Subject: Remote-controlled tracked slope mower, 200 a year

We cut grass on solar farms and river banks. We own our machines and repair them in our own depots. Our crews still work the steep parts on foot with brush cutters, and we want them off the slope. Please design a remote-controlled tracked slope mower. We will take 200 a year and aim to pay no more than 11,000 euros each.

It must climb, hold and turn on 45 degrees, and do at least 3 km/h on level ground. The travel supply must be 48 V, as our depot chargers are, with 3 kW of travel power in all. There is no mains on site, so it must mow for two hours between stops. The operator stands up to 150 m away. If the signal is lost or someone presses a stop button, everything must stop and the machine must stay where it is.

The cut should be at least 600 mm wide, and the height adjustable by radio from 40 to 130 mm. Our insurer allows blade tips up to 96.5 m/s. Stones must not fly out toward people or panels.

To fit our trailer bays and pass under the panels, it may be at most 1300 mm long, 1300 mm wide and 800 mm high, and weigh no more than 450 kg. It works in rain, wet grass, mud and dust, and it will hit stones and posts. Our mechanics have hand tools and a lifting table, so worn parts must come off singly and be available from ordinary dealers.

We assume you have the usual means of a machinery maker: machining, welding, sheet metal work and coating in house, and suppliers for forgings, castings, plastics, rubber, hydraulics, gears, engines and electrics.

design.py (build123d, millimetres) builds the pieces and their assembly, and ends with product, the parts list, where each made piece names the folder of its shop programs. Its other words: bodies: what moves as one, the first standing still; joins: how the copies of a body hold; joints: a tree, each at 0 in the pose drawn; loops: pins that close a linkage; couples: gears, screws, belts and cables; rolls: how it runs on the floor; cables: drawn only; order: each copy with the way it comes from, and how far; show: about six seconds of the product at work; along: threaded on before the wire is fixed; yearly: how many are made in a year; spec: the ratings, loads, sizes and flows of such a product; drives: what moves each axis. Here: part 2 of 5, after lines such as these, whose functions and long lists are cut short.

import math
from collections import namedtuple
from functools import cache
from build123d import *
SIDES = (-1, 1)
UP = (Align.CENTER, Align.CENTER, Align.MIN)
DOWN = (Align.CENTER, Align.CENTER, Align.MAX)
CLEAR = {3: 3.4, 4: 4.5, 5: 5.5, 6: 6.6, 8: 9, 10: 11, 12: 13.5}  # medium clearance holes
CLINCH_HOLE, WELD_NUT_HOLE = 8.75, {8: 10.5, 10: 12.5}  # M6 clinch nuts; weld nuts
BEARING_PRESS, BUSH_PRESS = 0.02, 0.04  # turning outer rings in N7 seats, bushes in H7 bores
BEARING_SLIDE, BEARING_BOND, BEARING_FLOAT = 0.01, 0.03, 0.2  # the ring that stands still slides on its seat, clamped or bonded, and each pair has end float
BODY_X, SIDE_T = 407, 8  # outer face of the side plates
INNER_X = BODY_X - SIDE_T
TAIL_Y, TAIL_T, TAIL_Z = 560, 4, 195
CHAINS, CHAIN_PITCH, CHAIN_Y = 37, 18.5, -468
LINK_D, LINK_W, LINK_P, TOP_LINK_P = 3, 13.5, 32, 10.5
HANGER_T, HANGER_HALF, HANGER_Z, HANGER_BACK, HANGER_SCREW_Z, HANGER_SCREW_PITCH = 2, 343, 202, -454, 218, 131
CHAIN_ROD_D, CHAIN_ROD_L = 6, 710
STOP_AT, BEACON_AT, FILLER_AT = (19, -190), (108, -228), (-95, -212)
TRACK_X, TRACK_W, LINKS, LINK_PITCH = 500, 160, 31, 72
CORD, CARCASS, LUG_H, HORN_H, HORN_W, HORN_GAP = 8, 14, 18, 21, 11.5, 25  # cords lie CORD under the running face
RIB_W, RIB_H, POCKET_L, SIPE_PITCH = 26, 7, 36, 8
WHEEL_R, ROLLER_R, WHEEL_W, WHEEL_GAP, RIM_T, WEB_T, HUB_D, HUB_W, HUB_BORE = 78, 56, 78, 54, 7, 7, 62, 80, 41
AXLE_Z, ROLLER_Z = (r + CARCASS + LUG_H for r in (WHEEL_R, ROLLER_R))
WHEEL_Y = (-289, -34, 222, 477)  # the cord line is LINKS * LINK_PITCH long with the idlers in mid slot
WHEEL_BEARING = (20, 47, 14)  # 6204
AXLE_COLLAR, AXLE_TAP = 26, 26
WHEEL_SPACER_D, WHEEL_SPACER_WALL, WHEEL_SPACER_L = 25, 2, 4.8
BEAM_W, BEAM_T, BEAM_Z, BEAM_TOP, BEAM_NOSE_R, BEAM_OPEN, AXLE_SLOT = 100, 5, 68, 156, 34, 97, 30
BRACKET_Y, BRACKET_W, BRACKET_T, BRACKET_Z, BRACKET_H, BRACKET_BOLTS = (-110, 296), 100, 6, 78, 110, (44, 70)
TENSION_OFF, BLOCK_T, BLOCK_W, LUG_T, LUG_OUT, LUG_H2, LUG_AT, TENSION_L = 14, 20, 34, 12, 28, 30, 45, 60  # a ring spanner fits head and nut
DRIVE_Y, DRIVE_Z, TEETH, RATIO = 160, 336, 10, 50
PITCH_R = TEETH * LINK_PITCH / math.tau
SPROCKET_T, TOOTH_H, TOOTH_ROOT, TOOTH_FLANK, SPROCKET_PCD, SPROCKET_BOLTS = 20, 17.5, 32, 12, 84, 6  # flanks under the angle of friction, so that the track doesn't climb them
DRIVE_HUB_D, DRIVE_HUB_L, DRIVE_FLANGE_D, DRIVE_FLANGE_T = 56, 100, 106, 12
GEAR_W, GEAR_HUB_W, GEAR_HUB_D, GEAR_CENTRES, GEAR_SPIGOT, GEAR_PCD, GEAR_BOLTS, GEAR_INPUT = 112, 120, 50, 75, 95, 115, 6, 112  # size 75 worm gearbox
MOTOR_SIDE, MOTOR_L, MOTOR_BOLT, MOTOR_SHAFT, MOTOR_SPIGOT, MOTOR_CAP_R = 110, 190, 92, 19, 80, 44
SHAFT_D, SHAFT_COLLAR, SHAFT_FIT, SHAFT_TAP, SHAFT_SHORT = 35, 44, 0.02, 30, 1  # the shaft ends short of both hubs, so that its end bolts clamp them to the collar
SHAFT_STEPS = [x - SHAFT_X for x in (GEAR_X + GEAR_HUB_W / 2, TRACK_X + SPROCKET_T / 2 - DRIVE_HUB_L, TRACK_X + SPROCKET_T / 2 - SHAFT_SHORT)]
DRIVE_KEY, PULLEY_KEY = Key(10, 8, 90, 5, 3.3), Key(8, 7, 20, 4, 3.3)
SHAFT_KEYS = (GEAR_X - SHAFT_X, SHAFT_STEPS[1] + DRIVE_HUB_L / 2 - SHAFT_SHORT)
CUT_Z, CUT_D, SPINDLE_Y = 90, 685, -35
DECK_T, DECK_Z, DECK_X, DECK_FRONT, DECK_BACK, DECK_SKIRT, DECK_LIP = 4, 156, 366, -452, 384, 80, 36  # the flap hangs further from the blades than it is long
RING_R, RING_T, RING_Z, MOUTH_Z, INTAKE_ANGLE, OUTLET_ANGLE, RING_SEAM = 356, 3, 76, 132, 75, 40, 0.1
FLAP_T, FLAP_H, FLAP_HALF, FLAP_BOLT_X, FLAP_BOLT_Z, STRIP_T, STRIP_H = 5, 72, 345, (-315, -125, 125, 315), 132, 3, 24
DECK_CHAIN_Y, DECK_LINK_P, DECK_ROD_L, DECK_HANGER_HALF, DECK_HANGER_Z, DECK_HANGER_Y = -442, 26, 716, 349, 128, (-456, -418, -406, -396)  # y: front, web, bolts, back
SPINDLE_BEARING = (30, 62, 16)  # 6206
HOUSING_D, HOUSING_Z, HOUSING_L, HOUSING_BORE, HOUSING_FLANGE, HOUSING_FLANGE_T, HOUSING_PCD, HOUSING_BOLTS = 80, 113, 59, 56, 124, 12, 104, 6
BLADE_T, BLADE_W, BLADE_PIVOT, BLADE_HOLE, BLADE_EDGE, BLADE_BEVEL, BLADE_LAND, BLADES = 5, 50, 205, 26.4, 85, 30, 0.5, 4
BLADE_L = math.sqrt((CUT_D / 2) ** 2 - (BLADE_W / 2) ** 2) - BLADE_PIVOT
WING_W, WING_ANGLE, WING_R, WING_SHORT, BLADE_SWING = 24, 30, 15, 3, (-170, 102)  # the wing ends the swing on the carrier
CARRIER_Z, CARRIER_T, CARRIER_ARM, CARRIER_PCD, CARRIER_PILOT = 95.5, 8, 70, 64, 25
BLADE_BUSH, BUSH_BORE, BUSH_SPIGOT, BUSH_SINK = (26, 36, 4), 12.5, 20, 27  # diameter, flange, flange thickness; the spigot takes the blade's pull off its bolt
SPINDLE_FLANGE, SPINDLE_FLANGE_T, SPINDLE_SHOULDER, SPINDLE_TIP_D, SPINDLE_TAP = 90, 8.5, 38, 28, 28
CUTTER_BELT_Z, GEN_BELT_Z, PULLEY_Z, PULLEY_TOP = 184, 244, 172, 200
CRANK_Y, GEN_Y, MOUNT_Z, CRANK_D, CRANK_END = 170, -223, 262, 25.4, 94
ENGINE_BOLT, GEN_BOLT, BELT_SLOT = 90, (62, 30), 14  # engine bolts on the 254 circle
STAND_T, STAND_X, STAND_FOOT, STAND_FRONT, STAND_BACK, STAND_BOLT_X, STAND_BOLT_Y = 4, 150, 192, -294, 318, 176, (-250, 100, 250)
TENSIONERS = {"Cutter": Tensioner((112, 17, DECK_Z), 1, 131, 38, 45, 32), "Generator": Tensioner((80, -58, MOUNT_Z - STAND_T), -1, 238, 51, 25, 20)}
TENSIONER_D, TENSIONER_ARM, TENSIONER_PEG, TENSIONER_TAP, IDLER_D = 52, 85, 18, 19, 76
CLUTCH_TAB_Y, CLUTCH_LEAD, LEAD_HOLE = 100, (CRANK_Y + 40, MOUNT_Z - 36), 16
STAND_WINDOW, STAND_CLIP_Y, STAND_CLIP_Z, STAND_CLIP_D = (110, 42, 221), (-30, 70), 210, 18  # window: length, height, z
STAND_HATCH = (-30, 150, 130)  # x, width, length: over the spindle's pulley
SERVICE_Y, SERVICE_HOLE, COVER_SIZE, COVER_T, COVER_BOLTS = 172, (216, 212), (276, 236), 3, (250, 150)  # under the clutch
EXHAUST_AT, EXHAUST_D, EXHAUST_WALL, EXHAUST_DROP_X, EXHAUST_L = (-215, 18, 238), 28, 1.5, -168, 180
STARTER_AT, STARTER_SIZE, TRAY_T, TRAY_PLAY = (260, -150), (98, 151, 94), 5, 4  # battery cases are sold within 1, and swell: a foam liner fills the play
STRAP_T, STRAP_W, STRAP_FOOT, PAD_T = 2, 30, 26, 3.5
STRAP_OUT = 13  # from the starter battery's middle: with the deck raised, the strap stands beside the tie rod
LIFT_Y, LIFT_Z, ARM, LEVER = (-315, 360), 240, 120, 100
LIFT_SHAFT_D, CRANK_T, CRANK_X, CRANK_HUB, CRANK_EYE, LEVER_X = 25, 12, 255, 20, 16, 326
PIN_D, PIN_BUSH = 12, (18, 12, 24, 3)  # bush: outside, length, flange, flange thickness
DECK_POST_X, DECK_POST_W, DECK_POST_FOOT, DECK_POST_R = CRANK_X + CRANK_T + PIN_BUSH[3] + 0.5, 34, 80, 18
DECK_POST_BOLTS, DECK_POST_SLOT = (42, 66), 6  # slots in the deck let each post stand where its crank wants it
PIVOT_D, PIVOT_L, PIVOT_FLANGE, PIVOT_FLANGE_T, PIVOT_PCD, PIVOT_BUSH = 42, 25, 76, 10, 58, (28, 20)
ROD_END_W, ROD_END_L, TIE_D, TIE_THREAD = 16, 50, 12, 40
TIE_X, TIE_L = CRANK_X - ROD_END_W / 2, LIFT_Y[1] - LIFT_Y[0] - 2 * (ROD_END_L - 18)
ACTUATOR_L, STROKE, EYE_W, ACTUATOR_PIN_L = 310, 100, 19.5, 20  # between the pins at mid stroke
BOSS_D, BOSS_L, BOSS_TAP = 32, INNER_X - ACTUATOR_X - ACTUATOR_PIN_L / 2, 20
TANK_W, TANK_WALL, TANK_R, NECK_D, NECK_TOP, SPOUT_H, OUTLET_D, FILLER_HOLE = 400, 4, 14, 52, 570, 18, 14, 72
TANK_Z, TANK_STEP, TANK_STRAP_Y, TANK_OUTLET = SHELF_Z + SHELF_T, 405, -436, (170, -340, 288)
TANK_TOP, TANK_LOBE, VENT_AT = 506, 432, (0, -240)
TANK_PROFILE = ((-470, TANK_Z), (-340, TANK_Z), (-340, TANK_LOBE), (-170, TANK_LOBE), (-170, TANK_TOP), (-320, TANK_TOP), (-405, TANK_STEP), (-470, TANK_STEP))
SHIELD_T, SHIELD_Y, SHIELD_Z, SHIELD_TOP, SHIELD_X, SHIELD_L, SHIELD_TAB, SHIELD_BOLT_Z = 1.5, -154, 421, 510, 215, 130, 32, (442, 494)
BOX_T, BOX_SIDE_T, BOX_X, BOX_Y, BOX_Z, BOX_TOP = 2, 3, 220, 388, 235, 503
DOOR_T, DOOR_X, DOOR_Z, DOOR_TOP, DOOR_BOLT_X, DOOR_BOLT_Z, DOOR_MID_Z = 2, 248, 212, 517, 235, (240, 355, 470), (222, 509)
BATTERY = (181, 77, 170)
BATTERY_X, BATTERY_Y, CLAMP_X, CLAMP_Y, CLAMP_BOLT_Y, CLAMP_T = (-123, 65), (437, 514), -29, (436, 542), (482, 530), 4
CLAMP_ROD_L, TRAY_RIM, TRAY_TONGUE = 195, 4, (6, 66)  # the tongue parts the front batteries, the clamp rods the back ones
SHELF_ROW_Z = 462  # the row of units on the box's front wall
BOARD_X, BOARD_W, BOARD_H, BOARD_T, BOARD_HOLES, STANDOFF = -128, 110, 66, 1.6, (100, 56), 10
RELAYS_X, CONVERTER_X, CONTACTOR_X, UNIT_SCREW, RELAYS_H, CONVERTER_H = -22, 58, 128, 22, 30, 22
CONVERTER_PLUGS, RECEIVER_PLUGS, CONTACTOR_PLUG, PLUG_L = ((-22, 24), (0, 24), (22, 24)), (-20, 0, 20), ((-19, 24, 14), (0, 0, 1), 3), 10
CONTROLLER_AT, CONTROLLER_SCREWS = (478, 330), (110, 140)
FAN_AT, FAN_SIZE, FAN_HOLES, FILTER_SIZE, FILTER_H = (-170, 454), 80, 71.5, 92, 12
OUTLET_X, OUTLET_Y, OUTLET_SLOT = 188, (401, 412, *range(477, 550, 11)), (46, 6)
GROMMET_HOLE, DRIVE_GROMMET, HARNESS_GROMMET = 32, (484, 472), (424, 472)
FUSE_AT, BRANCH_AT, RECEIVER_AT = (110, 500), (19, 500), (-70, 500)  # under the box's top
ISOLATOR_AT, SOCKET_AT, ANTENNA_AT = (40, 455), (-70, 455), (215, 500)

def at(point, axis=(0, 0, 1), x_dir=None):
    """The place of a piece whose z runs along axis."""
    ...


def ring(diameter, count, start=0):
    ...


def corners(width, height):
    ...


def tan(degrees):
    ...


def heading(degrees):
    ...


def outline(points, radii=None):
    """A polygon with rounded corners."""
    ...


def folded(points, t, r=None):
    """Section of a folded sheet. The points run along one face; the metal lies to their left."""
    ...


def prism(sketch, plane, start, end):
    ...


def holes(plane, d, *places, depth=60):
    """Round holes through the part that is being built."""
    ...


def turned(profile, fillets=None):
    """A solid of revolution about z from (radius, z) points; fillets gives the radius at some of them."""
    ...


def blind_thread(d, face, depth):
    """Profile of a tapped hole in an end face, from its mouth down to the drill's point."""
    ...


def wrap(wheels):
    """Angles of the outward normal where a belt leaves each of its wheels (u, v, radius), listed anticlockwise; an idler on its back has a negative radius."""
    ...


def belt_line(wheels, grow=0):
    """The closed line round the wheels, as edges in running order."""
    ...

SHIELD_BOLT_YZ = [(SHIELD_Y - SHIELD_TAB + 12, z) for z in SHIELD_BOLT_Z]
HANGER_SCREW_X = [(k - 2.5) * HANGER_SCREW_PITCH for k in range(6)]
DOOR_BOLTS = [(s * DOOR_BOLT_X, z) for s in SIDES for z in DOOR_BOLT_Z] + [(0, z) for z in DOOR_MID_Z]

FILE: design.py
def tank_body(inset, neck_top=NECK_TOP):
    r = TANK_R - inset
    with BuildPart(mode=Mode.PRIVATE) as p:
        with BuildSketch(Plane.YZ):
            add(outline(TANK_PROFILE, TANK_R + 2))
            if inset:
                offset(amount=-inset)
        extrude(amount=TANK_W / 2 - inset, both=True)
        fillet([e for f in p.faces().filter_by(Axis.X) for e in f.edges()], r)
        with Locations((*FILLER_AT, neck_top)):
            Cylinder(NECK_D / 2 - inset, neck_top - TANK_TOP + 20, align=DOWN)
        fillet(p.edges().filter_by(GeomType.CIRCLE).sort_by_distance((*FILLER_AT, TANK_TOP))[0], 2 + inset)
    return p.part


def make_heat_shield():
    """A wall from side plate to side plate between the tank and the engine, with a floor between the tank and the generator."""
    end = SHIELD_Y - SHIELD_TAB
    with BuildPart() as p:
        with BuildSketch(Plane.XY.offset(SHIELD_Z + 4 * SHIELD_T)):
            add(folded([(INNER_X, end), (INNER_X, SHIELD_Y), (-INNER_X, SHIELD_Y), (-INNER_X, end)], SHIELD_T))
        extrude(amount=SHIELD_TOP - SHIELD_Z - 4 * SHIELD_T, dir=(0, 0, 1))
        with BuildSketch(Plane.YZ):
            add(folded([(SHIELD_Y - SHIELD_L, SHIELD_Z), (SHIELD_Y, SHIELD_Z), (SHIELD_Y, SHIELD_TOP)], SHIELD_T))
        extrude(amount=SHIELD_X, both=True)
        holes(Plane.YZ, CLEAR[6] + 1, *SHIELD_BOLT_YZ, depth=BODY_X)
    return p.part


def strap(width, height):
    """A hat of strip over something that wide and high, with a bolt hole in each foot."""
    x = width / 2 + 1
    with BuildPart() as p:
        with BuildSketch(Plane.XZ):
            add(folded([(-x - STRAP_FOOT, 0), (-x, 0), (-x, height), (x, height), (x, 0), (x + STRAP_FOOT, 0)], STRAP_T))
        extrude(amount=STRAP_W / 2, both=True)
        holes(Plane.XY, CLEAR[6], *[(s * (width / 2 + STRAP_FOOT / 2 + 3), 0) for s in SIDES], depth=2 * STRAP_T)
    return p.part


def make_tank_strap():
    return strap(TANK_W, TANK_STEP + PAD_T - TANK_Z)


def make_battery_strap():
    return strap(STARTER_SIZE[1], STARTER_SIZE[2] + PAD_T - TRAY_T)


def make_starter_tray():
    width, length, _ = STARTER_SIZE
    with BuildPart() as p:
        with BuildSketch():
            RectangleRounded(width + TRAY_PLAY + 16, length + 2 * STRAP_FOOT + 2, 6)
            RectangleRounded(width + TRAY_PLAY, length + TRAY_PLAY, 3, mode=Mode.SUBTRACT)
        extrude(amount=TRAY_T)
        holes(Plane.XY, CLEAR[6], *[(STRAP_OUT, s * (length / 2 + STRAP_FOOT / 2 + 3)) for s in SIDES])
    return p.part


# ---------------------------------------------------------------- running gear

def make_track_beam():
    x = BEAM_W / 2
    first, last = WHEEL_Y[0] - AXLE_SLOT / 2, WHEEL_Y[3] + AXLE_SLOT / 2
    with BuildPart() as p:
        with BuildSketch(Plane.XZ.offset(-last - BEAM_NOSE_R)):
            add(folded([(x, BEAM_Z), (x, BEAM_TOP), (-x, BEAM_TOP), (-x, BEAM_Z)], BEAM_T))
        extrude(amount=last - first + 2 * BEAM_NOSE_R)
        with BuildSketch(Plane.YZ):
            with Locations(((first + last) / 2, AXLE_Z)):
                SlotCenterToCenter(last - first, 2 * BEAM_NOSE_R)
                Rectangle(WHEEL_Y[3] - WHEEL_Y[0] - 2 * BEAM_OPEN, BEAM_TOP)
            with Locations((WHEEL_Y[0], AXLE_Z), (WHEEL_Y[3], AXLE_Z)):
                SlotCenterToCenter(AXLE_SLOT, CLEAR[12] - 1, mode=Mode.SUBTRACT)
        extrude(amount=BEAM_W, both=True, mode=Mode.INTERSECT)
        holes(Plane.YZ, CLEAR[12] - 1, *[(y, ROLLER_Z) for y in WHEEL_Y[1:3]])
    return p.part


def make_left_track_beam():
    with BuildPart() as p:
        add(make_track_beam())
        mirror(about=Plane.YZ, mode=Mode.REPLACE)
    return p.part


def make_beam_bracket():
    reach, y, top = TRACK_X - BEAM_W / 2 - BODY_X, BRACKET_W / 2, AXLE_Z + BEAM_NOSE_R - BRACKET_Z
    with BuildPart() as p:
        with BuildSketch():
            add(folded([(reach, y), (0, y), (0, -y), (reach, -y)], BRACKET_T, BRACKET_T + 2))
        extrude(amount=BRACKET_H, dir=(0, 0, 1))
        with BuildSketch(Plane.XZ):
            add(outline([(reach, top), (reach, BRACKET_H), (reach - 10, BRACKET_H)]))
        extrude(amount=BRACKET_W, both=True, mode=Mode.SUBTRACT)
        holes(Plane.YZ, WELD_NUT_HOLE[10], *[(u, BRACKET_H / 2 + v) for u, v in corners(*BRACKET_BOLTS)])
    return p.part


def make_tension_lug():
    with BuildPart() as p:
        with BuildSketch():
            add(outline([(-TENSION_OFF, -LUG_H2 / 2), (LUG_OUT - TENSION_OFF, -LUG_H2 / 2), (LUG_OUT - TENSION_OFF, LUG_H2 / 2), (-TENSION_OFF, LUG_H2 / 2)], [0, 6, 6, 0]))
        extrude(amount=LUG_T, dir=(0, 0, 1))
        holes(Plane.XY, 10, (0, 0))
    return p.part


def make_tension_block():
    with BuildPart() as p:
        with BuildSketch():
            RectangleRounded(BLOCK_W, BLOCK_W, 4)
        extrude(amount=BLOCK_T)
        holes(Plane.XY, CLEAR[12], (0, 0))
    return p.part


def wheel_face(r, stock=0, draft=5):
    """The outer face of the casting, from the hub to the rim."""
    rim, hub, web = r - RIM_T, HUB_D / 2, WHEEL_GAP / 2 + WEB_T
    return [(hub - stock * tan(draft), HUB_W / 2 + stock), (hub + (HUB_W / 2 - web) * tan(draft), web), (rim - 2, web), (rim, WHEEL_W / 2)]


WHEEL_WAIST = [(HUB_D / 2, WHEEL_GAP / 2)]
WHEEL_SEAT_D, WHEEL_SEAT_L = WHEEL_BEARING[1] - BEARING_PRESS, WHEEL_BEARING[2] + BEARING_FLOAT / 2


def wheel_fillets(r):
    return {(u, s * z): 3 for u, z in wheel_face(r)[1:3] + WHEEL_WAIST for s in SIDES}


def make_wheel(r=WHEEL_R):
    seat, h, w = WHEEL_SEAT_D / 2, HUB_W / 2, WHEEL_W / 2
    half = [(HUB_BORE / 2, h - WHEEL_SEAT_L), (seat, h - WHEEL_SEAT_L), (seat, h - 1), (seat + 1, h), *wheel_face(r), (r - 2, w), (r, w - 2), (r, WHEEL_GAP / 2), *WHEEL_WAIST]
    with BuildPart() as p:
        add(turned(half + [(u, -z) for u, z in half[::-1]], wheel_fillets(r)))
    return p.part


def make_roller():
    return make_wheel(ROLLER_R)


AXLE_L, AXLE_D = BEAM_W - 2 * BEAM_T - 0.8, WHEEL_BEARING[0] - BEARING_SLIDE  # g6; its bolts clamp the inner rings between collar and spacers
AXLE_SHOULDER = HUB_W / 2 - WHEEL_BEARING[2]


def make_axle():
    h, r = AXLE_L / 2, AXLE_D / 2
    half = [*blind_thread(12, h, AXLE_TAP)[::-1], (r - 1, h), (r, h - 1), (r, AXLE_SHOULDER), (AXLE_COLLAR / 2, AXLE_SHOULDER)]
    with BuildPart() as p:
        add(turned(half + [(u, -z) for u, z in half[::-1]]))
    return p.part


def make_wheel_spacer():
    with BuildPart() as p:
        Cylinder(WHEEL_SPACER_D / 2, WHEEL_SPACER_L, align=UP)
        holes(Plane.XY, WHEEL_SPACER_D - 2 * WHEEL_SPACER_WALL, (0, 0))
    return p.part


TRACK_WHEELS = [(WHEEL_Y[0], AXLE_Z, WHEEL_R + CORD), (WHEEL_Y[3], AXLE_Z, WHEEL_R + CORD), (DRIVE_Y, DRIVE_Z, PITCH_R)]
TOOTH_PHASE = 120  # degrees from +y to the tooth that stands in a pocket


def make_sprocket():
    root, tip = PITCH_R - CORD, PITCH_R - CORD + TOOTH_H
    foot, crest = (TOOTH_ROOT / 2 - h * tan(TOOTH_FLANK) for h in (-4, TOOTH_H))
    with BuildPart() as p:
        with BuildSketch() as s:
            Circle(root)
            with PolarLocations(0, TEETH, TOOTH_PHASE):
                add(outline([(root - 4, -foot), (tip, -crest), (tip, crest), (root - 4, foot)], [0, 4, 4, 0]))
            with PolarLocations((root + DRIVE_FLANGE_D / 2) / 2 - 2, TEETH, TOOTH_PHASE):
                Circle(14, mode=Mode.SUBTRACT)
        extrude(amount=SPROCKET_T / 2, both=True)
        holes(Plane.XY, DRIVE_HUB_D + 0.4, (0, 0))
        holes(Plane.XY, CLEAR[10], *ring(SPROCKET_PCD, SPROCKET_BOLTS, 30))
    return p.part


def keyway(bore, width=DRIVE_KEY.width, height=DRIVE_KEY.way):
    """Cuts a keyway toward +x through the part that is being built."""
    Box(bore / 2 + height, width, 800, align=(Align.MIN, Align.CENTER, Align.CENTER), mode=Mode.SUBTRACT)


def make_sprocket_hub():
    r, hub, flange, seat = SHAFT_D / 2, DRIVE_HUB_D / 2, DRIVE_FLANGE_D / 2, DRIVE_HUB_L - SPROCKET_T
    with BuildPart() as p:
        add(turned([(r, 0.5), (r + 0.5, 0), (hub - 1, 0), (hub, 1), (hub, seat - DRIVE_FLANGE_T), (flange, seat - DRIVE_FLANGE_T), (flange, seat), (hub, seat), (hub, DRIVE_HUB_L - 1), (hub - 1, DRIVE_HUB_L), (r, DRIVE_HUB_L)]))
        keyway(SHAFT_D)
        holes(Plane.XY, 10, *ring(SPROCKET_PCD, SPROCKET_BOLTS, 30), depth=DRIVE_HUB_L)
    return p.part


def key_seat(diameter, z, key):
    with BuildSketch(Plane(origin=(diameter / 2 - key.seat, 0, z), x_dir=(0, 0, 1), z_dir=(1, 0, 0))) as s:
        SlotOverall(key.length, key.width)
    extrude(s.sketch, amount=key.height, mode=Mode.SUBTRACT)


def make_drive_shaft():
    r, (a, b, end) = (SHAFT_D - SHAFT_FIT) / 2, SHAFT_STEPS
    with BuildPart() as p:
        add(turned([*[(u, -z) for u, z in blind_thread(12, 0, SHAFT_TAP)[::-1]], (r - 1, 0), (r, 1), (r, a), (SHAFT_COLLAR / 2, a), (SHAFT_COLLAR / 2, b), (r, b), (r, end - 1), (r - 1, end), *blind_thread(12, end, SHAFT_TAP)]))
        for z in SHAFT_KEYS:
            key_seat(SHAFT_D, z, DRIVE_KEY)
    return p.part


# ---------------------------------------------------------------- deck and cutter

DECK_UNDER = DECK_Z - DECK_T
STAND_BOLTS = [(s * STAND_BOLT_X, y) for s in SIDES for y in STAND_BOLT_Y]
STRAP_AT = (STARTER_AT[0] + STRAP_OUT, STARTER_AT[1])
STARTER_BOLTS = [(STRAP_AT[0], STRAP_AT[1] + s * (STARTER_SIZE[1] / 2 + STRAP_FOOT / 2 + 3)) for s in SIDES]
COVER_BOLT_XY = [(x, SERVICE_Y + y) for x, y in corners(*COVER_BOLTS)]
HOUSING_BOLT_XY = [(x, SPINDLE_Y + y) for x, y in ring(HOUSING_PCD, HOUSING_BOLTS)]
DECK_POST_XY = [(s * (DECK_POST_X + x), y - ARM) for y in LIFT_Y for s in SIDES for x in DECK_POST_BOLTS]


def tensioner_seat(t):
    """z stands on the sheet that carries it, x runs along its arm."""
    return at(t.foot, (0, 0, t.way), heading(t.angle))


def tensioner_holes(t):
    holes(Plane(tensioner_seat(t)), CLEAR[10], (0, 0), depth=6)
    holes(Plane(tensioner_seat(t)), CLEAR[8], (-TENSIONER_PEG, 0), depth=6)


def make_deck():
    with BuildPart() as p:
        with BuildSketch(Plane.XZ.offset(-DECK_BACK + 4 * DECK_T)):
            add(folded([(DECK_X, DECK_Z - DECK_SKIRT), (DECK_X, DECK_Z), (-DECK_X, DECK_Z), (-DECK_X, DECK_Z - DECK_SKIRT)], DECK_T))
        extrude(amount=DECK_BACK - 4 * DECK_T - DECK_FRONT)
        with BuildSketch(Plane.YZ):
            add(folded([(DECK_BACK, DECK_Z - DECK_LIP), (DECK_BACK, DECK_Z), (DECK_BACK - 40, DECK_Z)], DECK_T))
        extrude(amount=FLAP_HALF, both=True)
        top = Plane.XY.offset(DECK_Z)
        holes(top, HOUSING_D + 0.5, (0, SPINDLE_Y))
        holes(top, CLEAR[8], *HOUSING_BOLT_XY)
        holes(top, CLEAR[8], *STAND_BOLTS)
        holes(top, CLINCH_HOLE, *STARTER_BOLTS, *COVER_BOLT_XY, *[(x, DECK_HANGER_Y[2]) for x in HANGER_SCREW_X])
        with BuildSketch(top):
            with Locations((0, SERVICE_Y)):
                RectangleRounded(*SERVICE_HOLE, 12)
            with Locations(*DECK_POST_XY):
                SlotCenterToCenter(DECK_POST_SLOT, CLEAR[10])
        extrude(amount=2 * DECK_T, both=True, mode=Mode.SUBTRACT)
        tensioner_holes(TENSIONERS["Cutter"])
        holes(Plane.XZ.offset(-DECK_BACK), CLINCH_HOLE, *[(x, FLAP_BOLT_Z) for x in FLAP_BOLT_X], depth=2 * DECK_T)
    return p.part


def make_service_cover():
    """With it off, the engine's bolts, the clutch and both belts are reached from below."""
    with BuildPart() as p:
        with BuildSketch():
            RectangleRounded(*COVER_SIZE, 20)
        extrude(amount=COVER_T)
        holes(Plane.XY, CLEAR[6] + 1, *corners(*COVER_BOLTS))
    return p.part


def make_tail_pipe():
    """Leads the exhaust out through the left side plate, level and clear of the grass and the deck."""
    with BuildPart() as p:
        with BuildSketch():
            Circle(EXHAUST_D / 2)
            Circle(EXHAUST_D / 2 - EXHAUST_WALL, mode=Mode.SUBTRACT)
        extrude(amount=EXHAUST_L)
    return p.part


def make_deck_ring():
    """Rolled, with its seam in the outlet at the rear. Its front is open to well above the blades, so that grass comes in standing."""
    with BuildPart() as p:
        for start, arc, top, wall, mode in ((90 + RING_SEAM, 360 - 2 * RING_SEAM, DECK_UNDER, RING_T, Mode.ADD), (90 - OUTLET_ANGLE, 2 * OUTLET_ANGLE, MOUTH_Z, 3 * RING_T, Mode.SUBTRACT), (270 - INTAKE_ANGLE, 2 * INTAKE_ANGLE, MOUTH_Z, 3 * RING_T, Mode.SUBTRACT)):
            with BuildSketch(Plane(origin=(0, 0, 0), x_dir=heading(start), z_dir=heading(start - 90))):
                with Locations((RING_R - RING_T / 2, RING_Z)):
                    Rectangle(wall, top - RING_Z, align=(Align.CENTER, Align.MIN))
            revolve(axis=Axis.Z, revolution_arc=arc, mode=mode)
    return p.part


def ring_blank():
    """The ring's inside radius, and the corners of its blank as (degrees from the seam, height)."""
    end, rear, front = 360 - 2 * RING_SEAM, OUTLET_ANGLE - RING_SEAM, 180 - INTAKE_ANGLE - RING_SEAM
    half = [(0, DECK_UNDER), (0, MOUTH_Z), (rear, MOUTH_Z), (rear, RING_Z), (front, RING_Z), (front, MOUTH_Z)]
    return RING_R - RING_T, 90 + RING_SEAM, half + [(end - a, z) for a, z in half[::-1]]


def make_deck_post():
    """An angle: it is pinned to its crank on the bench, and the deck is bolted to its foot from below."""
    h, w = LIFT_Z - DECK_Z, DECK_POST_W / 2
    with BuildPart() as p:
        with BuildSketch(Plane.XZ):
            add(folded([(0, h + w), (0, 0), (DECK_POST_FOOT, 0)], CRANK_T, DECK_POST_R))
        extrude(amount=w, both=True)
        fillet(p.edges().filter_by(Axis.X).group_by(Axis.Z)[-1], w - 3)
        holes(Plane.YZ, 10, (0, h))
        holes(Plane.XY, 10, *[(x, 0) for x in DECK_POST_BOLTS])
    return p.part


def flap_sheet(height, t, drop):
    with BuildPart() as p:
        with BuildSketch(Plane.XZ):
            with Locations((0, -drop)):
                RectangleRounded(2 * FLAP_HALF, height, 4)
        extrude(amount=-t)
        holes(Plane.XZ, CLEAR[6], *[(x, 0) for x in FLAP_BOLT_X])
    return p.part


def make_debris_flap():
    return flap_sheet(FLAP_H, FLAP_T, (FLAP_H - STRIP_H) / 2)


def make_flap_strip():
    return flap_sheet(STRIP_H, STRIP_T, 0)


DECK_CHAIN_X = [(k - CHAINS / 2) * CHAIN_PITCH for k in range(CHAINS + 1)]  # before the gaps of the first row
DECK_ROD_Z = DECK_HANGER_Z + HANGER_T + CHAIN_ROD_D / 2


def make_deck_hanger():
    """It carries the second row of chains under the deck's front edge, below the heads of the deck post bolts."""
    front, web, bolts, back = DECK_HANGER_Y
    with BuildPart() as p:
        with BuildSketch(Plane.YZ):
            add(folded([(front, DECK_HANGER_Z), (web, DECK_HANGER_Z), (web, DECK_UNDER - HANGER_T), (back, DECK_UNDER - HANGER_T)], HANGER_T))
        extrude(amount=DECK_HANGER_HALF, both=True)
        with BuildSketch(Plane.XY.offset(DECK_HANGER_Z)):
            with Locations(*[(x, DECK_CHAIN_Y) for x in DECK_CHAIN_X]):
                SlotOverall(LINK_W + 4, LINK_D + 1.5, rotation=90)
        extrude(amount=2 * HANGER_T, both=True, mode=Mode.SUBTRACT)
        holes(Plane.XY.offset(DECK_UNDER), CLEAR[6], *[(x, bolts) for x in HANGER_SCREW_X], depth=2 * HANGER_T)
    return p.part


ENGINE_BOLT_XY = [(x, CRANK_Y + y) for x, y in corners(2 * ENGINE_BOLT, 2 * ENGINE_BOLT)]
GEN_BOLT_XY = [(x, GEN_Y + y) for x, y in corners(2 * GEN_BOLT[0], 2 * GEN_BOLT[1])]


def make_engine_stand():
    """A hat section that guards both belts; engine and generator are set in its slots so that the tensioners stand in mid range."""
    x = STAND_X - STAND_T
    with BuildPart() as p:
        with BuildSketch(Plane.XZ.offset(-STAND_BACK)):
            add(folded([(-STAND_FOOT, DECK_Z), (-x, DECK_Z), (-x, MOUNT_Z - STAND_T), (x, MOUNT_Z - STAND_T), (x, DECK_Z), (STAND_FOOT, DECK_Z)], STAND_T))
        extrude(amount=STAND_BACK - STAND_FRONT)
        with BuildSketch(Plane.XY.offset(MOUNT_Z)):
            for places, width in ((ENGINE_BOLT_XY, CLEAR[10]), (GEN_BOLT_XY, CLEAR[8]), ([(0, CRANK_Y)], 76), ([(0, GEN_Y)], 80)):
                with Locations(*places):
                    SlotCenterToCenter(BELT_SLOT, width, rotation=90)
            with Locations((0, CRANK_Y + CLUTCH_TAB_Y)):
                RectangleRounded(21, BELT_SLOT + 6, 2)
            with Locations((STAND_HATCH[0], SPINDLE_Y)):
                RectangleRounded(*STAND_HATCH[1:], 20)
        extrude(amount=2 * STAND_T, both=True, mode=Mode.SUBTRACT)
        tensioner_holes(TENSIONERS["Generator"])
        holes(Plane.XY.offset(DECK_Z), CLEAR[8], *STAND_BOLTS, depth=2 * STAND_T)
        holes(Plane.YZ.offset(STAND_X), LEAD_HOLE, CLUTCH_LEAD, depth=2 * STAND_T)
        holes(Plane.YZ.offset(STAND_X), CLEAR[6], *[(y, STAND_CLIP_Z) for y in STAND_CLIP_Y], depth=2 * STAND_T)
        with BuildSketch(Plane.YZ):  # for a spanner on the generator's bolts and its tensioner
            with Locations((GEN_Y, STAND_WINDOW[2])):
                RectangleRounded(*STAND_WINDOW[:2], 12)
        extrude(amount=STAND_X + 1, both=True, mode=Mode.SUBTRACT)
    return p.part


HOUSING_SEAT = DECK_UNDER - HOUSING_Z  # the flange's face
HOUSING_RING_D, HOUSING_LOW_SEAT = SPINDLE_BEARING[1] + BEARING_BOND, SPINDLE_BEARING[2] + BEARING_FLOAT  # G7; the spindle hangs on the upper bearing


def make_spindle_housing():
    outer, width, r, flange = HOUSING_RING_D, SPINDLE_BEARING[2], HOUSING_D / 2, HOUSING_FLANGE / 2
    with BuildPart() as p:
        add(turned([(HOUSING_BORE / 2, HOUSING_LOW_SEAT), (outer / 2, HOUSING_LOW_SEAT), (outer / 2, 1), (outer / 2 + 1, 0), (r - 1, 0), (r, 1), (r, HOUSING_SEAT - HOUSING_FLANGE_T), (flange, HOUSING_SEAT - HOUSING_FLANGE_T), (flange, HOUSING_SEAT), (r, HOUSING_SEAT),
                    (r, HOUSING_L - 1), (r - 1, HOUSING_L), (outer / 2 + 1, HOUSING_L), (outer / 2, HOUSING_L - 1), (outer / 2, HOUSING_L - width), (HOUSING_BORE / 2, HOUSING_L - width)]))
        holes(Plane.XY, 8, *ring(HOUSING_PCD, HOUSING_BOLTS))
    return p.part


SPINDLE_Z = CARRIER_Z + CARRIER_T  # the face that takes the carrier
SPINDLE_STEPS = [z - SPINDLE_Z for z in (CARRIER_Z + 1, HOUSING_Z, PULLEY_Z - 1, PULLEY_TOP - 1)]
SPINDLE_KEY = (PULLEY_Z + PULLEY_TOP) / 2 - SPINDLE_Z - 1
SPINDLE_SEAT_D = SPINDLE_BEARING[0] + 0.01  # k5


def make_spindle():
    (pilot, shoulder, step, top), seat, tip = SPINDLE_STEPS, SPINDLE_SEAT_D / 2, (SPINDLE_TIP_D - SHAFT_FIT) / 2
    r = (CARRIER_PILOT - SHAFT_FIT) / 2
    with BuildPart() as p:
        add(turned([(0, pilot), (r - 1, pilot), (r, pilot + 1), (r, 0), (SPINDLE_FLANGE / 2, 0), (SPINDLE_FLANGE / 2, SPINDLE_FLANGE_T), (SPINDLE_SHOULDER / 2, SPINDLE_FLANGE_T), (SPINDLE_SHOULDER / 2, shoulder),
                    (seat, shoulder), (seat, step - 1), (tip, step), (tip, top - 1), (tip - 1, top), *blind_thread(12, top, SPINDLE_TAP)]))
        key_seat(SPINDLE_TIP_D, SPINDLE_KEY, PULLEY_KEY)
        holes(Plane.XY, 8, *ring(CARRIER_PCD, 4))
    return p.part


SPACER_L, SPACER_BORE = HOUSING_L - 2 * SPINDLE_BEARING[2], SPINDLE_BEARING[0] + 0.3


def make_spindle_spacer():
    with BuildPart() as p:
        Cylinder(SPINDLE_SHOULDER / 2, SPACER_L, align=UP)
        holes(Plane.XY, SPACER_BORE, (0, 0))
    return p.part


def make_blade_carrier():
    w, end = CARRIER_ARM / 2, BLADE_PIVOT + CARRIER_ARM / 2 - 4
    arm = [Vector(w + 14, -w - 14), Vector(end, -w + 5), Vector(end, w - 5)]
    with BuildPart() as p:
        with BuildSketch():
            add(outline([q.rotate(Axis.Z, 360 * k / BLADES) for k in range(BLADES) for q in arm], [40, 24, 24] * BLADES))
        extrude(amount=CARRIER_T, dir=(0, 0, 1))
        holes(Plane.XY, CARRIER_PILOT, (0, 0))
        holes(Plane.XY, CLEAR[8], *ring(CARRIER_PCD, 4))
        holes(Plane.XY, BUSH_SPIGOT, *ring(2 * BLADE_PIVOT, BLADES))
    return p.part

def make_blade():
    """The edge leads toward -y; the wing behind it lifts the grass and throws it out at the rear."""
    w, run = BLADE_W / 2, (BLADE_T - BLADE_LAND) / tan(BLADE_BEVEL)
    knee = Vector(w + 1 + (WING_R + BLADE_T) * tan(WING_ANGLE / 2), 0)
    with BuildPart() as p:
        with BuildSketch():
            add(outline([(-w, -w), (BLADE_L, -w), (BLADE_L, w), (-w, w)], [w - 2, 0, 0, w - 2]))
        extrude(amount=BLADE_T, dir=(0, 0, 1))
        holes(Plane.XY, BLADE_HOLE, (0, 0))
        with BuildSketch(Plane.YZ.offset(BLADE_L - BLADE_EDGE)):
            add(folded([(0, 0), knee, knee + heading(WING_ANGLE) * WING_W], BLADE_T, WING_R))
        extrude(amount=BLADE_EDGE - WING_SHORT, dir=(1, 0, 0))
        with BuildSketch(Plane.YZ.offset(BLADE_L - BLADE_EDGE)):
            add(outline([(-w, BLADE_LAND), (-w, BLADE_T), (run - w, BLADE_T)]))
        extrude(amount=BLADE_EDGE, dir=(1, 0, 0), mode=Mode.SUBTRACT)
    return p.part


BUSH_STEP, BUSH_TOP, BUSH_SPIGOT_D = CARRIER_Z - CUT_Z, CARRIER_Z - CUT_Z + CARRIER_T - 0.5, BUSH_SPIGOT - 2 * SHAFT_FIT


def make_blade_bush():
    (d, flange, t), r, bore = BLADE_BUSH, BUSH_SPIGOT_D / 2, BUSH_BORE / 2
    with BuildPart() as p:
        add(turned([(bore, BUSH_SINK / 2 - bore - t), (BUSH_SINK / 2, -t), (flange / 2, -t), (flange / 2, 0), (d / 2, 0), (d / 2, BUSH_STEP), (r, BUSH_STEP), (r, BUSH_TOP - 0.5), (r - 0.5, BUSH_TOP), (bore, BUSH_TOP)]))
    return p.part


# ---------------------------------------------------------------- deck lift

LIFT_SHAFT_L = 2 * INNER_X - 3
LIFT_BORE = LIFT_SHAFT_D + 0.4


def make_lift_shaft():
    with BuildPart() as p:
        Cylinder(LIFT_SHAFT_D / 2, LIFT_SHAFT_L)
    return p.part


def arm_outline(angle, length):
    """A tapering arm from the hub at the origin to an eye."""
    tip = heading(angle) * length
    return Face(Wire(belt_line([(0, 0, CRANK_HUB), (tip.X, tip.Y, CRANK_EYE)])))


def make_bell_crank():
    with BuildPart() as p:
        with BuildSketch(Plane.YZ):
            add(arm_outline(180, ARM))
            add(arm_outline(90, LEVER))
        extrude(amount=CRANK_T / 2, both=True)
        holes(Plane.YZ, LIFT_BORE, (0, 0))
        holes(Plane.YZ, PIN_BUSH[0], (-ARM, 0))
        holes(Plane.YZ, 12, (0, LEVER))
    return p.part


def make_actuator_lever():
    with BuildPart() as p:
        with BuildSketch(Plane.YZ):
            add(arm_outline(90, LEVER))
        extrude(amount=CRANK_T / 2, both=True)
        holes(Plane.YZ, LIFT_BORE, (0, 0))
        holes(Plane.YZ, 10, (0, LEVER))
    return p.part


def make_pivot_housing():
    bore = PIVOT_BUSH[0] / 2
    with BuildPart() as p:
        add(turned([(bore, 0), (PIVOT_FLANGE / 2, 0), (PIVOT_FLANGE / 2, PIVOT_FLANGE_T), (PIVOT_D / 2, PIVOT_FLANGE_T), (PIVOT_D / 2, PIVOT_L - 1), (PIVOT_D / 2 - 1, PIVOT_L), (bore + 0.5, PIVOT_L), (bore, PIVOT_L - 0.5)]))
        holes(Plane.XY, 8, *ring(PIVOT_PCD, 3))
    return p.part


def make_actuator_boss():
    with BuildPart() as p:
        add(turned([(0, 0), (BOSS_D / 2, 0), (BOSS_D / 2, BOSS_L - 1), (BOSS_D / 2 - 1, BOSS_L), *blind_thread(10, BOSS_L, BOSS_TAP)]))
    return p.part


def make_tie_rod():
    with BuildPart() as p:
        Cylinder(TIE_D / 2, TIE_L)
    return p.part


# ---------------------------------------------------------------- electrical box

BOX_FLOOR, BOX_WALL = BOX_Z + BOX_T, BOX_Y + BOX_T
BOARD_POSTS = [(BOARD_X + u, SHELF_ROW_Z + v) for u, v in corners(*BOARD_HOLES)]
WALL_SCREWS = [(x, SHELF_ROW_Z + s * UNIT_SCREW) for x in (RELAYS_X, CONVERTER_X, CONTACTOR_X) for s in SIDES]
TOP_SCREWS = [(x + s * UNIT_SCREW, y) for x, y in (FUSE_AT, BRANCH_AT, RECEIVER_AT) for s in SIDES]
CONTROLLER_YZ = [(CONTROLLER_AT[0] + u, CONTROLLER_AT[1] + v) for u, v in corners(*CONTROLLER_SCREWS)]
FAN_SCREWS = [(FAN_AT[0] + u, FAN_AT[1] + v) for u, v in corners(FAN_HOLES, FAN_HOLES)]


def make_box_shell():
    with BuildPart() as p:
        with BuildSketch(Plane.YZ):
            add(folded([(TAIL_Y, BOX_TOP), (BOX_Y, BOX_TOP), (BOX_Y, BOX_Z), (TAIL_Y, BOX_Z)], BOX_T))
        extrude(amount=BOX_X, both=True)
        front = Plane.XZ.offset(-BOX_Y)
        holes(front, 4.2, *BOARD_POSTS, depth=4)
        holes(front, CLEAR[5], *WALL_SCREWS, depth=4)
        holes(Plane.XY.offset(BOX_TOP), CLEAR[5], *TOP_SCREWS, depth=4)
        holes(Plane.XY.offset(BOX_Z), CLINCH_HOLE, *[(CLAMP_X, y) for y in CLAMP_BOLT_Y], depth=4)
        with BuildSketch(Plane.XY.offset(BOX_Z)):
            with Locations(*[(OUTLET_X, y) for y in OUTLET_Y]):
                SlotOverall(*OUTLET_SLOT)
        extrude(amount=2 * BOX_T, both=True, mode=Mode.SUBTRACT)
    return p.part


def make_plain_side():
    with BuildPart() as p:
        with BuildSketch(Plane.YZ):
            add(outline([(BOX_Y, BOX_Z), (TAIL_Y, BOX_Z), (TAIL_Y, BOX_TOP), (BOX_Y, BOX_TOP)], [2 * BOX_T, 0, 0, 2 * BOX_T]))
        extrude(amount=BOX_SIDE_T / 2, both=True)
        holes(Plane.YZ, GROMMET_HOLE, DRIVE_GROMMET)
    return p.part


def make_controller_side():
    with BuildPart() as p:
        add(make_plain_side())
        holes(Plane.YZ, GROMMET_HOLE, HARNESS_GROMMET)
        holes(Plane.YZ, CLEAR[5], *CONTROLLER_YZ)
    return p.part


PACK = tuple(b - a + size for (a, b), size in zip((BATTERY_X, BATTERY_Y), BATTERY))


def make_battery_tray():
    """A frame on the floor of the box that keeps the four batteries from sliding."""
    width, length = (size + TRAY_PLAY for size in PACK)
    with BuildPart() as p:
        with BuildSketch():
            RectangleRounded(width + 2 * TRAY_RIM, length + 2 * TRAY_RIM, 5)
            RectangleRounded(width, length, 3, mode=Mode.SUBTRACT)
            with Locations((0, -length / 2)):
                Rectangle(*TRAY_TONGUE, align=(Align.CENTER, Align.MIN))
        extrude(amount=TRAY_T)
    return p.part


def make_battery_clamp():
    with BuildPart() as p:
        with BuildSketch():
            RectangleRounded(56, CLAMP_Y[1] - CLAMP_Y[0], 5)
        extrude(amount=CLAMP_T)
        holes(Plane.XY, CLEAR[6], *[(0, y - sum(CLAMP_Y) / 2) for y in CLAMP_BOLT_Y])
    return p.part


def make_door():
    with BuildPart() as p:
        with BuildSketch(Plane.XZ):
            with Locations((0, (DOOR_Z + DOOR_TOP) / 2)):
                RectangleRounded(2 * DOOR_X, DOOR_TOP - DOOR_Z, 12)
        extrude(amount=-DOOR_T)
        holes(Plane.XZ, CLEAR[6] + 1, *DOOR_BOLTS)
        holes(Plane.XZ, 22.3, ISOLATOR_AT, SOCKET_AT)
        holes(Plane.XZ, FAN_SIZE - 4, FAN_AT)
        holes(Plane.XZ, CLEAR[4], *FAN_SCREWS)
    return p.part


def make_control_board():
    with BuildPart() as p:
        with BuildSketch():
            Rectangle(BOARD_W, BOARD_H)
        extrude(amount=BOARD_T)
        holes(Plane.XY, 3.2, *corners(*BOARD_HOLES))
    return p.part


# ---------------------------------------------------------------- bought fasteners and bearings

FLANGE_HEAD = {5: (8, 5.4, 11.8, 1), 6: (10, 6.6, 14.2, 1.1), 8: (13, 8.1, 18, 1.2), 10: (15, 9.2, 22.3, 1.5), 12: (16, 11.5, 26.6, 1.8)}  # DIN 6921: flats, height, flange, its edge
FLANGE_NUT = {5: (8, 5, 11.8, 1), 6: (10, 6, 14.2, 1.1), 8: (13, 8, 17.9, 1.2), 10: (15, 10, 21.8, 1.5)}  # DIN 6923
HEXAGON = {6: (10, 4, 5.2), 8: (13, 5.3, 6.8), 10: (16, 6.4, 8.4), 12: (18, 7.5, 10.8)}  # flats, ISO 4017 head, ISO 4032 nut
BUTTON_HEAD = {3: (5.7, 1.65, 2), 4: (7.6, 2.2, 2.5), 5: (9.5, 2.75, 3), 6: (10.5, 3.3, 4)}  # ISO 7380: head, height, key
LOCK_NUT_H = {6: 7, 12: 14.4}  # ISO 7040
Clip = namedtuple("Clip", "screw width band liner hole reach end run arc")  # rubber-lined P-clips, by the bundle's diameter
CLIPS = {6: Clip(5, 12, 0.8, 1.5, 5.3, 11.5, 17.5, 4, 275), 12: Clip(5, 12, 0.8, 1.5, 5.3, 13.5, 19.5, 5.9, 289), 18: Clip(6, 15, 1, 1.8, 6.4, 17, 24.5, 7.85, 296)}
CLIP_AXIS, CLIP_LEGS = {d: d / 2 + c.band + c.liner for d, c in CLIPS.items()}, {d: 2 * c.band + 0.2 for d, c in CLIPS.items()}
CLINCH_BODY = (8.7, 11, 4)  # M6: shank, body, height
WELD_NUT = {8: (10.4, 14, 6.5), 10: (12.4, 17, 8)}  # DIN 929: pilot, flats, height
WASHER_T, HEAVY_WASHER, END_WASHER = 2, (13, 35, 5), (13.5, 44, 4)


def hexagon(flats, height, z=0):
    with BuildSketch(Plane.XY.offset(z)) as s:
        RegularPolygon(flats / 2, 6, major_radius=False)
    return extrude(s.sketch, amount=height, mode=Mode.PRIVATE)


def rod(d, start, end, axis=(0, 0, 1), through=(0, 0, 0)):
    return Solid.make_cylinder(d / 2, end - start, Plane(origin=Vector(through) + Vector(axis) * start, z_dir=axis))


def block(x, y, z, r=0):
    """A box between the given limits, with upright edges of radius r."""
    return prism(outline([(x[0], y[0]), (x[1], y[0]), (x[1], y[1]), (x[0], y[1])], r), Plane.XY, *z)


def plug(point, axis, d):
    """A keyed plug in its socket, for a lead that thick; the lead leaves it PLUG_L from the point."""
    with BuildPart(mode=Mode.PRIVATE) as p:
        add([rod(d + 6, -3, PLUG_L - 3), rod(d + 3, 0, PLUG_L), block((0, d / 2 + 4.5), (-1.5, 1.5), (-3, PLUG_L - 3))])
    return at(point, axis) * p.part


def flanged(flats, height, flange, edge):
    return [hexagon(flats, height), turned([(0, 0), (flange / 2, 0), (flange / 2, edge), (flats / 2 - 0.2, edge + 0.22 * (flange - flats)), (0, edge + 0.22 * (flange - flats))])]


@cache
def make_flange_bolt(d, length):
    with BuildPart() as p:
        add(flanged(*FLANGE_HEAD[d]) + [rod(d, -length, 0)])
    return p.part


@cache
def make_flange_nut(d):
    with BuildPart() as p:
        add(flanged(*FLANGE_NUT[d]))
        holes(Plane.XY, d, (0, 0))
    return p.part


@cache
def make_hex_bolt(d, length):
    with BuildPart() as p:
        add([hexagon(*HEXAGON[d][:2]), rod(d, -length, 0)])
    return p.part


@cache
def make_nut(d):
    with BuildPart() as p:
        add(hexagon(HEXAGON[d][0], HEXAGON[d][2]))
        holes(Plane.XY, d, (0, 0))
    return p.part


@cache
def make_lock_nut(d):
    with BuildPart() as p:
        add([make_nut(d), rod(0.94 * HEXAGON[d][0], 0, LOCK_NUT_H[d])])
        holes(Plane.XY, d, (0, 0))
    return p.part


@cache
def make_clip_band(d):
    """The bundle runs along y; the screw stands at +x."""
    c = CLIPS[d]
    r, bend, leg_z = CLIP_AXIS[d] - c.band / 2, 1.5 + c.band / 2, CLIP_LEGS[d] - c.band / 2
    fall = math.degrees(math.asin((CLIP_AXIS[d] - leg_z - bend) / (r + bend)))
    bend_x = (r + bend) * heading(fall).X
    with BuildPart() as p:
        with BuildLine(Plane.XZ) as path:
            Line((c.end, c.band / 2), (0, c.band / 2))
            CenterArc((0, CLIP_AXIS[d]), r, -90, -270 - fall)
            CenterArc((bend_x, leg_z + bend), bend, 180 - fall, 90 + fall)
            Line((bend_x, leg_z), (c.end, leg_z))
        with BuildSketch(Plane(origin=(c.end, 0, c.band / 2), x_dir=(0, 1, 0), z_dir=(-1, 0, 0))):
            Rectangle(c.width, c.band)
        sweep(path=path.line)
        holes(Plane.XY, c.hole, (c.reach, 0), depth=5)
        fillet(p.edges().filter_by(Axis.Z).group_by(Axis.X)[-1], 0.4 * c.width)
    return p.part


@cache
def make_clip_liner(d):
    """A rubber channel that grips the band's edges; the screw presses its lips flat."""
    c = CLIPS[d]
    with BuildPart() as p:
        with BuildSketch(Plane.YZ) as channel:
            with Locations((0, (c.band + c.liner - 0.8) / 2)):
                Rectangle(c.width + 2.4, c.band + c.liner + 0.8)
            with Locations((0, c.band / 2)):
                Rectangle(c.width + 0.1, c.band + 0.1, mode=Mode.SUBTRACT)
            with Locations((0, -0.5)):
                Rectangle(c.width - 4, 1.2, mode=Mode.SUBTRACT)
        extrude(amount=c.run)
        revolve(channel.sketch, axis=Axis((0, 0, CLIP_AXIS[d]), (0, 1, 0)), revolution_arc=c.arc)
        split(bisect_by=Plane.XY)
    return p.part


@cache
def make_cap_screw(d, length, head, key):
    with BuildPart() as p:
        add(turned([(0, -length), (d / 2, -length), (d / 2, 0), (head / 2, 0), (head / 2, 0.9 * d), (head / 2 - 0.1 * d, d), (0, d)]))
        add(hexagon(key, d, 0.45 * d), mode=Mode.SUBTRACT)
    return p.part


@cache
def make_button_screw(d, length):
    head, height, key = BUTTON_HEAD[d]
    with BuildPart() as p:
        add(turned([(0, -length), (d / 2, -length), (d / 2, 0), (head / 2, 0), (head / 2, 0.15 * height), (0.42 * head, 0.55 * height), (0.22 * head + 0.3, height), (0, height)]))
        add(hexagon(key, height, 0.35 * height), mode=Mode.SUBTRACT)
    return p.part


@cache
def make_sleeve(bore, outside, length):
    with BuildPart() as p:
        add(rod(outside, 0, length))
        holes(Plane.XY, bore, (0, 0))
    return p.part


@cache
def make_clinch_nut():
    shank, body, height = CLINCH_BODY
    with BuildPart() as p:
        add([rod(shank, -0.9, 0), rod(body, 0, height)])
        holes(Plane.XY, 6, (0, 0))
    return p.part


@cache
def make_weld_nut(d=8):
    pilot, flats, height = WELD_NUT[d]
    with BuildPart() as p:
        add([rod(pilot, -0.9, 0), hexagon(flats, height)])
        holes(Plane.XY, d, (0, 0))
    return p.part


def make_blade_bolt():
    """ISO 10642 M12 x 40; z = 0 is the top of its head."""
    with BuildPart() as p:
        add(turned([(0, -40), (6, -40), (6, -7.44), (13.44, 0), (0, 0)]))
        add(hexagon(8, 5, -4.5), mode=Mode.SUBTRACT)
    return p.part


def make_weld_stud():
    with BuildPart() as p:
        add([rod(6.5, 0, 0.8), rod(5, 0, 10)])
    return p.part


def make_shoulder_screw(length, thread):
    """ISO 7379, shoulder 12, thread M10; z = 0 is the shoulder's foot."""
    r = PIN_D / 2 - 0.02
    with BuildPart() as p:
        add(turned([(0, -thread), (5, -thread), (5, -2), (4, -2), (4, 0), (r, 0), (r, length), (9, length), (9, length + 8), (0, length + 8)]))
        add(hexagon(6, 5, length + 3), mode=Mode.SUBTRACT)
    return p.part


def make_pin_bush():
    outside, length, flange, t = PIN_BUSH
    with BuildPart() as p:
        add(turned([(PIN_D / 2 + 0.02, t - length), ((outside + BUSH_PRESS) / 2, t - length), ((outside + BUSH_PRESS) / 2, 0), (flange / 2, 0), (flange / 2, t), (PIN_D / 2 + 0.02, t)]))
    return p.part


def make_key(key):
    with BuildPart() as p:
        with BuildSketch(Plane(origin=(0, 0, 0), x_dir=(0, 0, 1), z_dir=(1, 0, 0))):
            SlotOverall(key.length, key.width)
        extrude(amount=key.height)
    return p.part


def make_inner_ring(size):
    return make_sleeve(size[0], size[0] + 0.32 * (size[1] - size[0]), size[2])


def make_outer_ring(size):
    return make_sleeve(size[0] + 0.32 * (size[1] - size[0]) + 0.2, size[1], size[2])


def make_rod_end():
    """Female rod end M12: the bore runs along x, the shank along +z."""
    with BuildPart() as p:
        add([rod(30, -6, 6, (1, 0, 0)), rod(11.8, 10, 22), turned([(0, 16), (5.5, 16), (8.75, 24), (8.75, ROD_END_L), (0, ROD_END_L)]), hexagon(19, 6.5, ROD_END_L - 6.5)])
        Sphere(11.2, mode=Mode.SUBTRACT)
        add(rod(TIE_D, ROD_END_L - 22, ROD_END_L), mode=Mode.SUBTRACT)
    return p.part


def make_rod_end_ball():
    with BuildPart() as p:
        Sphere(11.1)
        Box(30, 30, ROD_END_W, mode=Mode.INTERSECT)
        holes(Plane.XY, 12.05, (0, 0))
    return p.part


# ---------------------------------------------------------------- bought: tracks and drives

def link_places(offset=0):
    """A frame at each link on the cord line: x across, y along, z out of the track; and whether it lies on an idler."""
    edges = belt_line(TRACK_WHEELS)
    total, places = sum(e.length for e in edges), []
    start = sum(e.length for e in edges[:3]) + PITCH_R * math.radians(TOOTH_PHASE - wrap(TRACK_WHEELS)[1])
    for k in range(LINKS):
        s, i = (start + (k + offset) * total / LINKS) % total, 0
        while s > edges[i].length:
            s, i = s - edges[i].length, i + 1
        spot, way = edges[i] @ (s / edges[i].length), edges[i] % (s / edges[i].length)
        places.append((at((0, spot.X, spot.Y), (0, way.Y, -way.X), (1, 0, 0)), i in (1, 5)))
    return places


def track_lug(side, height):
    crest = [(side * x, y) for x, y in ((RIB_W / 2 - 1, -3), (27, 11), (43, 11), (58, -9), (TRACK_W / 2 - 0.5, -9))][::side]
    foot = outline([(x, y - 16) for x, y in crest] + [(x, y + 16) for x, y in crest[::-1]])
    with BuildPart(mode=Mode.PRIVATE) as p:
        with BuildSketch(Plane.XY.offset(CARCASS - CORD - 4)):
            add(foot)
        extrude(amount=height + 4, dir=(0, 0, 1), taper=12)
        with Locations(*[(side * x, 0, CARCASS - CORD + height) for x in range(23, TRACK_W // 2 - 8, SIPE_PITCH)]):  # sipes
            Box(1.2, LINK_PITCH, 1.6, mode=Mode.SUBTRACT)
    return p.part


def make_track():
    """Rubber on steel cords and links, with guide horns inside and a pocket for each sprocket tooth."""
    band = lambda inner, outer, width: prism(Face(Wire(belt_line(TRACK_WHEELS, outer)), [Wire(belt_line(TRACK_WHEELS, inner))]), Plane.YZ, -width / 2, width / 2)
    lugs = {(s, bent): track_lug(s, LUG_H - 2.5 * bent) for s in SIDES for bent in (False, True)}
    inner, outer = HORN_GAP / 2, HORN_GAP / 2 + HORN_W
    horns = [prism(outline([(s * inner, 2 - CORD), (s * outer, 2 - CORD), (s * (outer - 3.5), -CORD - HORN_H), (s * (inner + 2.5), -CORD - HORN_H)]), Plane.XZ, -10, 10) for s in SIDES]
    crest = CARCASS - CORD + RIB_H
    with BuildPart(mode=Mode.PRIVATE) as pocket:
        with BuildSketch(Plane.XY.offset(-CORD - 4)):
            Rectangle(HORN_GAP + 0.8, POCKET_L + 0.8)
        extrude(amount=TOOTH_H + 4.7, taper=6)
        with Locations(*[Pos(0, 0, crest) * Rot(0, 0, 40 * s) for s in SIDES]):  # a slit cross over each pocket lets mud out
            Box(22, 2, 8)
    dimple = block((-2, 2), (-6, 6), (crest - 1.5, crest + 1))
    with BuildPart() as p:
        add([band(-CORD, CARCASS - CORD, TRACK_W), band(0, crest, RIB_W)])
        add([place * lugs[s, bent] for s in SIDES for place, bent in link_places(0.25 * s)] + [place * h for place, _ in link_places(0.5) for h in horns])
        add([place * pocket.part for place, _ in link_places()] + [place * dimple for place, _ in link_places(0.5)], mode=Mode.SUBTRACT)
    return p.part


MOTOR_AXIS = dict(axis=(0, 1, 0), through=(0, 0, GEAR_CENTRES))
MOTOR_BOLT_XZ = [(u, GEAR_CENTRES + v) for u, v in corners(MOTOR_BOLT, MOTOR_BOLT)]
MOTOR_PLUGS = {name: (heading(-45) * MOTOR_CAP_R + Vector(0, 0, MOTOR_L + z), heading(-45), d) for name, z, d in (("motor", 14, 10), ("encoder", 34, 6))}
ACTUATOR_PLUG = ((0, 62, 40), (0, 1, 0), 6)
WORM_D, WORM_BEARING_D, WORM_WHEEL_D, GEAR_FLANGE_T = 32, 52, 117, 14


def make_gearbox():
    """The case: its output runs along x, its worm along y."""
    w, x = GEAR_W / 2, (1, 0, 0)
    with BuildPart() as p:
        add([block((-42, 42), (-86, 86), (-82, GEAR_CENTRES + 40), 8), rod(GEAR_PCD + 22, -w, w, x), rod(GEAR_SPIGOT, -w - 3, w + 3, x), rod(70, -92, GEAR_INPUT, **MOTOR_AXIS)])
        add([block((u - 2, u + 2), (-86, 86), (-86, GEAR_CENTRES + 44)) for u in range(-30, 31, 12)])  # cooling ribs
        add([block((-w + 4, w - 4), (y - 12, y + 12), (z - 9, z + 9), 3) for y in (-74, 74) for z in (-77, GEAR_CENTRES + 35)])
        add(prism(outline([(-55, 20), (55, 20), (55, 130), (-55, 130)], 8), Plane.XZ, -GEAR_INPUT, GEAR_FLANGE_T - GEAR_INPUT))
        add([rod(GEAR_HUB_D + 0.2, -w - 3, w + 3, x), rod(WORM_WHEEL_D + 4, -20, 20, x), rod(WORM_D + 0.2, -80, GEAR_INPUT, **MOTOR_AXIS), rod(MOTOR_SPIGOT + 0.05, GEAR_INPUT - 4, GEAR_INPUT, **MOTOR_AXIS)], mode=Mode.SUBTRACT)
        add(rod(WORM_BEARING_D + 0.2, GEAR_INPUT - 40.2, GEAR_INPUT - 25.8, **MOTOR_AXIS), mode=Mode.SUBTRACT)
        add([rod(8, w - 14, w, (s, 0, 0), (0, u, v)) for s in SIDES for u, v in ring(GEAR_PCD, GEAR_BOLTS)], mode=Mode.SUBTRACT)
        add([rod(8, GEAR_INPUT - GEAR_FLANGE_T, GEAR_INPUT, (0, 1, 0), (u, 0, v)) for u, v in MOTOR_BOLT_XZ], mode=Mode.SUBTRACT)
    return p.part


def make_worm_wheel():
    with BuildPart() as p:
        add([rod(GEAR_HUB_D, -GEAR_HUB_W / 2, GEAR_HUB_W / 2), rod(WORM_WHEEL_D, -19.8, 19.8)])
        holes(Plane.XY, SHAFT_D, (0, 0), depth=GEAR_HUB_W)
        keyway(SHAFT_D)
    return p.part


def make_worm():
    """z = 0 is the gearbox's input face."""
    with BuildPart() as p:
        add([rod(WORM_D, -GEAR_INPUT - 79, -4), rod(WORM_BEARING_D, -40, -26)])
        add([rod(MOTOR_SHAFT, -42, 0), block((0, MOTOR_SHAFT / 2 + 2.8), (-3, 3), (-42, 0))], mode=Mode.SUBTRACT)
    return p.part


def make_motor():
    """Finned brushless motor with its brake and encoder under the end cap; z = 0 is its flange."""
    h = MOTOR_SIDE / 2
    with BuildPart() as p:
        add([block((-h, h), (-h, h), (0, 12), 8), rod(MOTOR_SPIGOT, -3, 0), block((-h, h), (-h, h), (MOTOR_L - 14, MOTOR_L), 8), turned([(0, MOTOR_L), (MOTOR_CAP_R, MOTOR_L), (MOTOR_CAP_R, MOTOR_L + 44), (MOTOR_CAP_R - 6, MOTOR_L + 50), (0, MOTOR_L + 50)])])
        add(block((6 - h, h - 6), (6 - h, h - 6), (12, MOTOR_L - 14), 30))
        add([block(*spans, (12, MOTOR_L - 14)) for u in range(-27, 28, 9) for spans in (((u - 1.5, u + 1.5), (-h, h)), ((-h, h), (u - 1.5, u + 1.5)))])
        add([rod(MOTOR_SHAFT + 0.2, -3, MOTOR_L), rod(70, 30, MOTOR_L - 30)], mode=Mode.SUBTRACT)
        holes(Plane.XY, CLEAR[8], *corners(MOTOR_BOLT, MOTOR_BOLT), depth=13)
        add([rod(19, 12, MOTOR_L + 1, through=(u, v, 0)) for u, v in corners(MOTOR_BOLT, MOTOR_BOLT)], mode=Mode.SUBTRACT)
        add([plug(*place) for place in MOTOR_PLUGS.values()])
    return p.part


def make_motor_rotor():
    with BuildPart() as p:
        add([rod(MOTOR_SHAFT - 0.02, -40, MOTOR_L - 0.2), rod(69, 30.2, MOTOR_L - 30.2), block((0, MOTOR_SHAFT / 2 + 2.5), (-2.99, 2.99), (-38, -8))])
    return p.part


def make_actuator_body():
    """z runs from the rear pin toward the rod; the motor lies beside the tube, toward +y."""
    end = ACTUATOR_L - STROKE / 2 - 28
    with BuildPart() as p:
        add([rod(26, -EYE_W / 2, EYE_W / 2, (1, 0, 0)), block((-EYE_W / 2, EYE_W / 2), (-13, 13), (0, 22)), block((-21, 21), (-20, 62), (22, 62), 18), block((-17, 17), (-17, 19), (62, end), 12), rod(40, 62, 150, through=(0, 41, 0)), plug(*ACTUATOR_PLUG)])
        add([rod(PIN_D + 0.04, -20, 20, (1, 0, 0)), rod(20.1, 64, end)], mode=Mode.SUBTRACT)
    return p.part
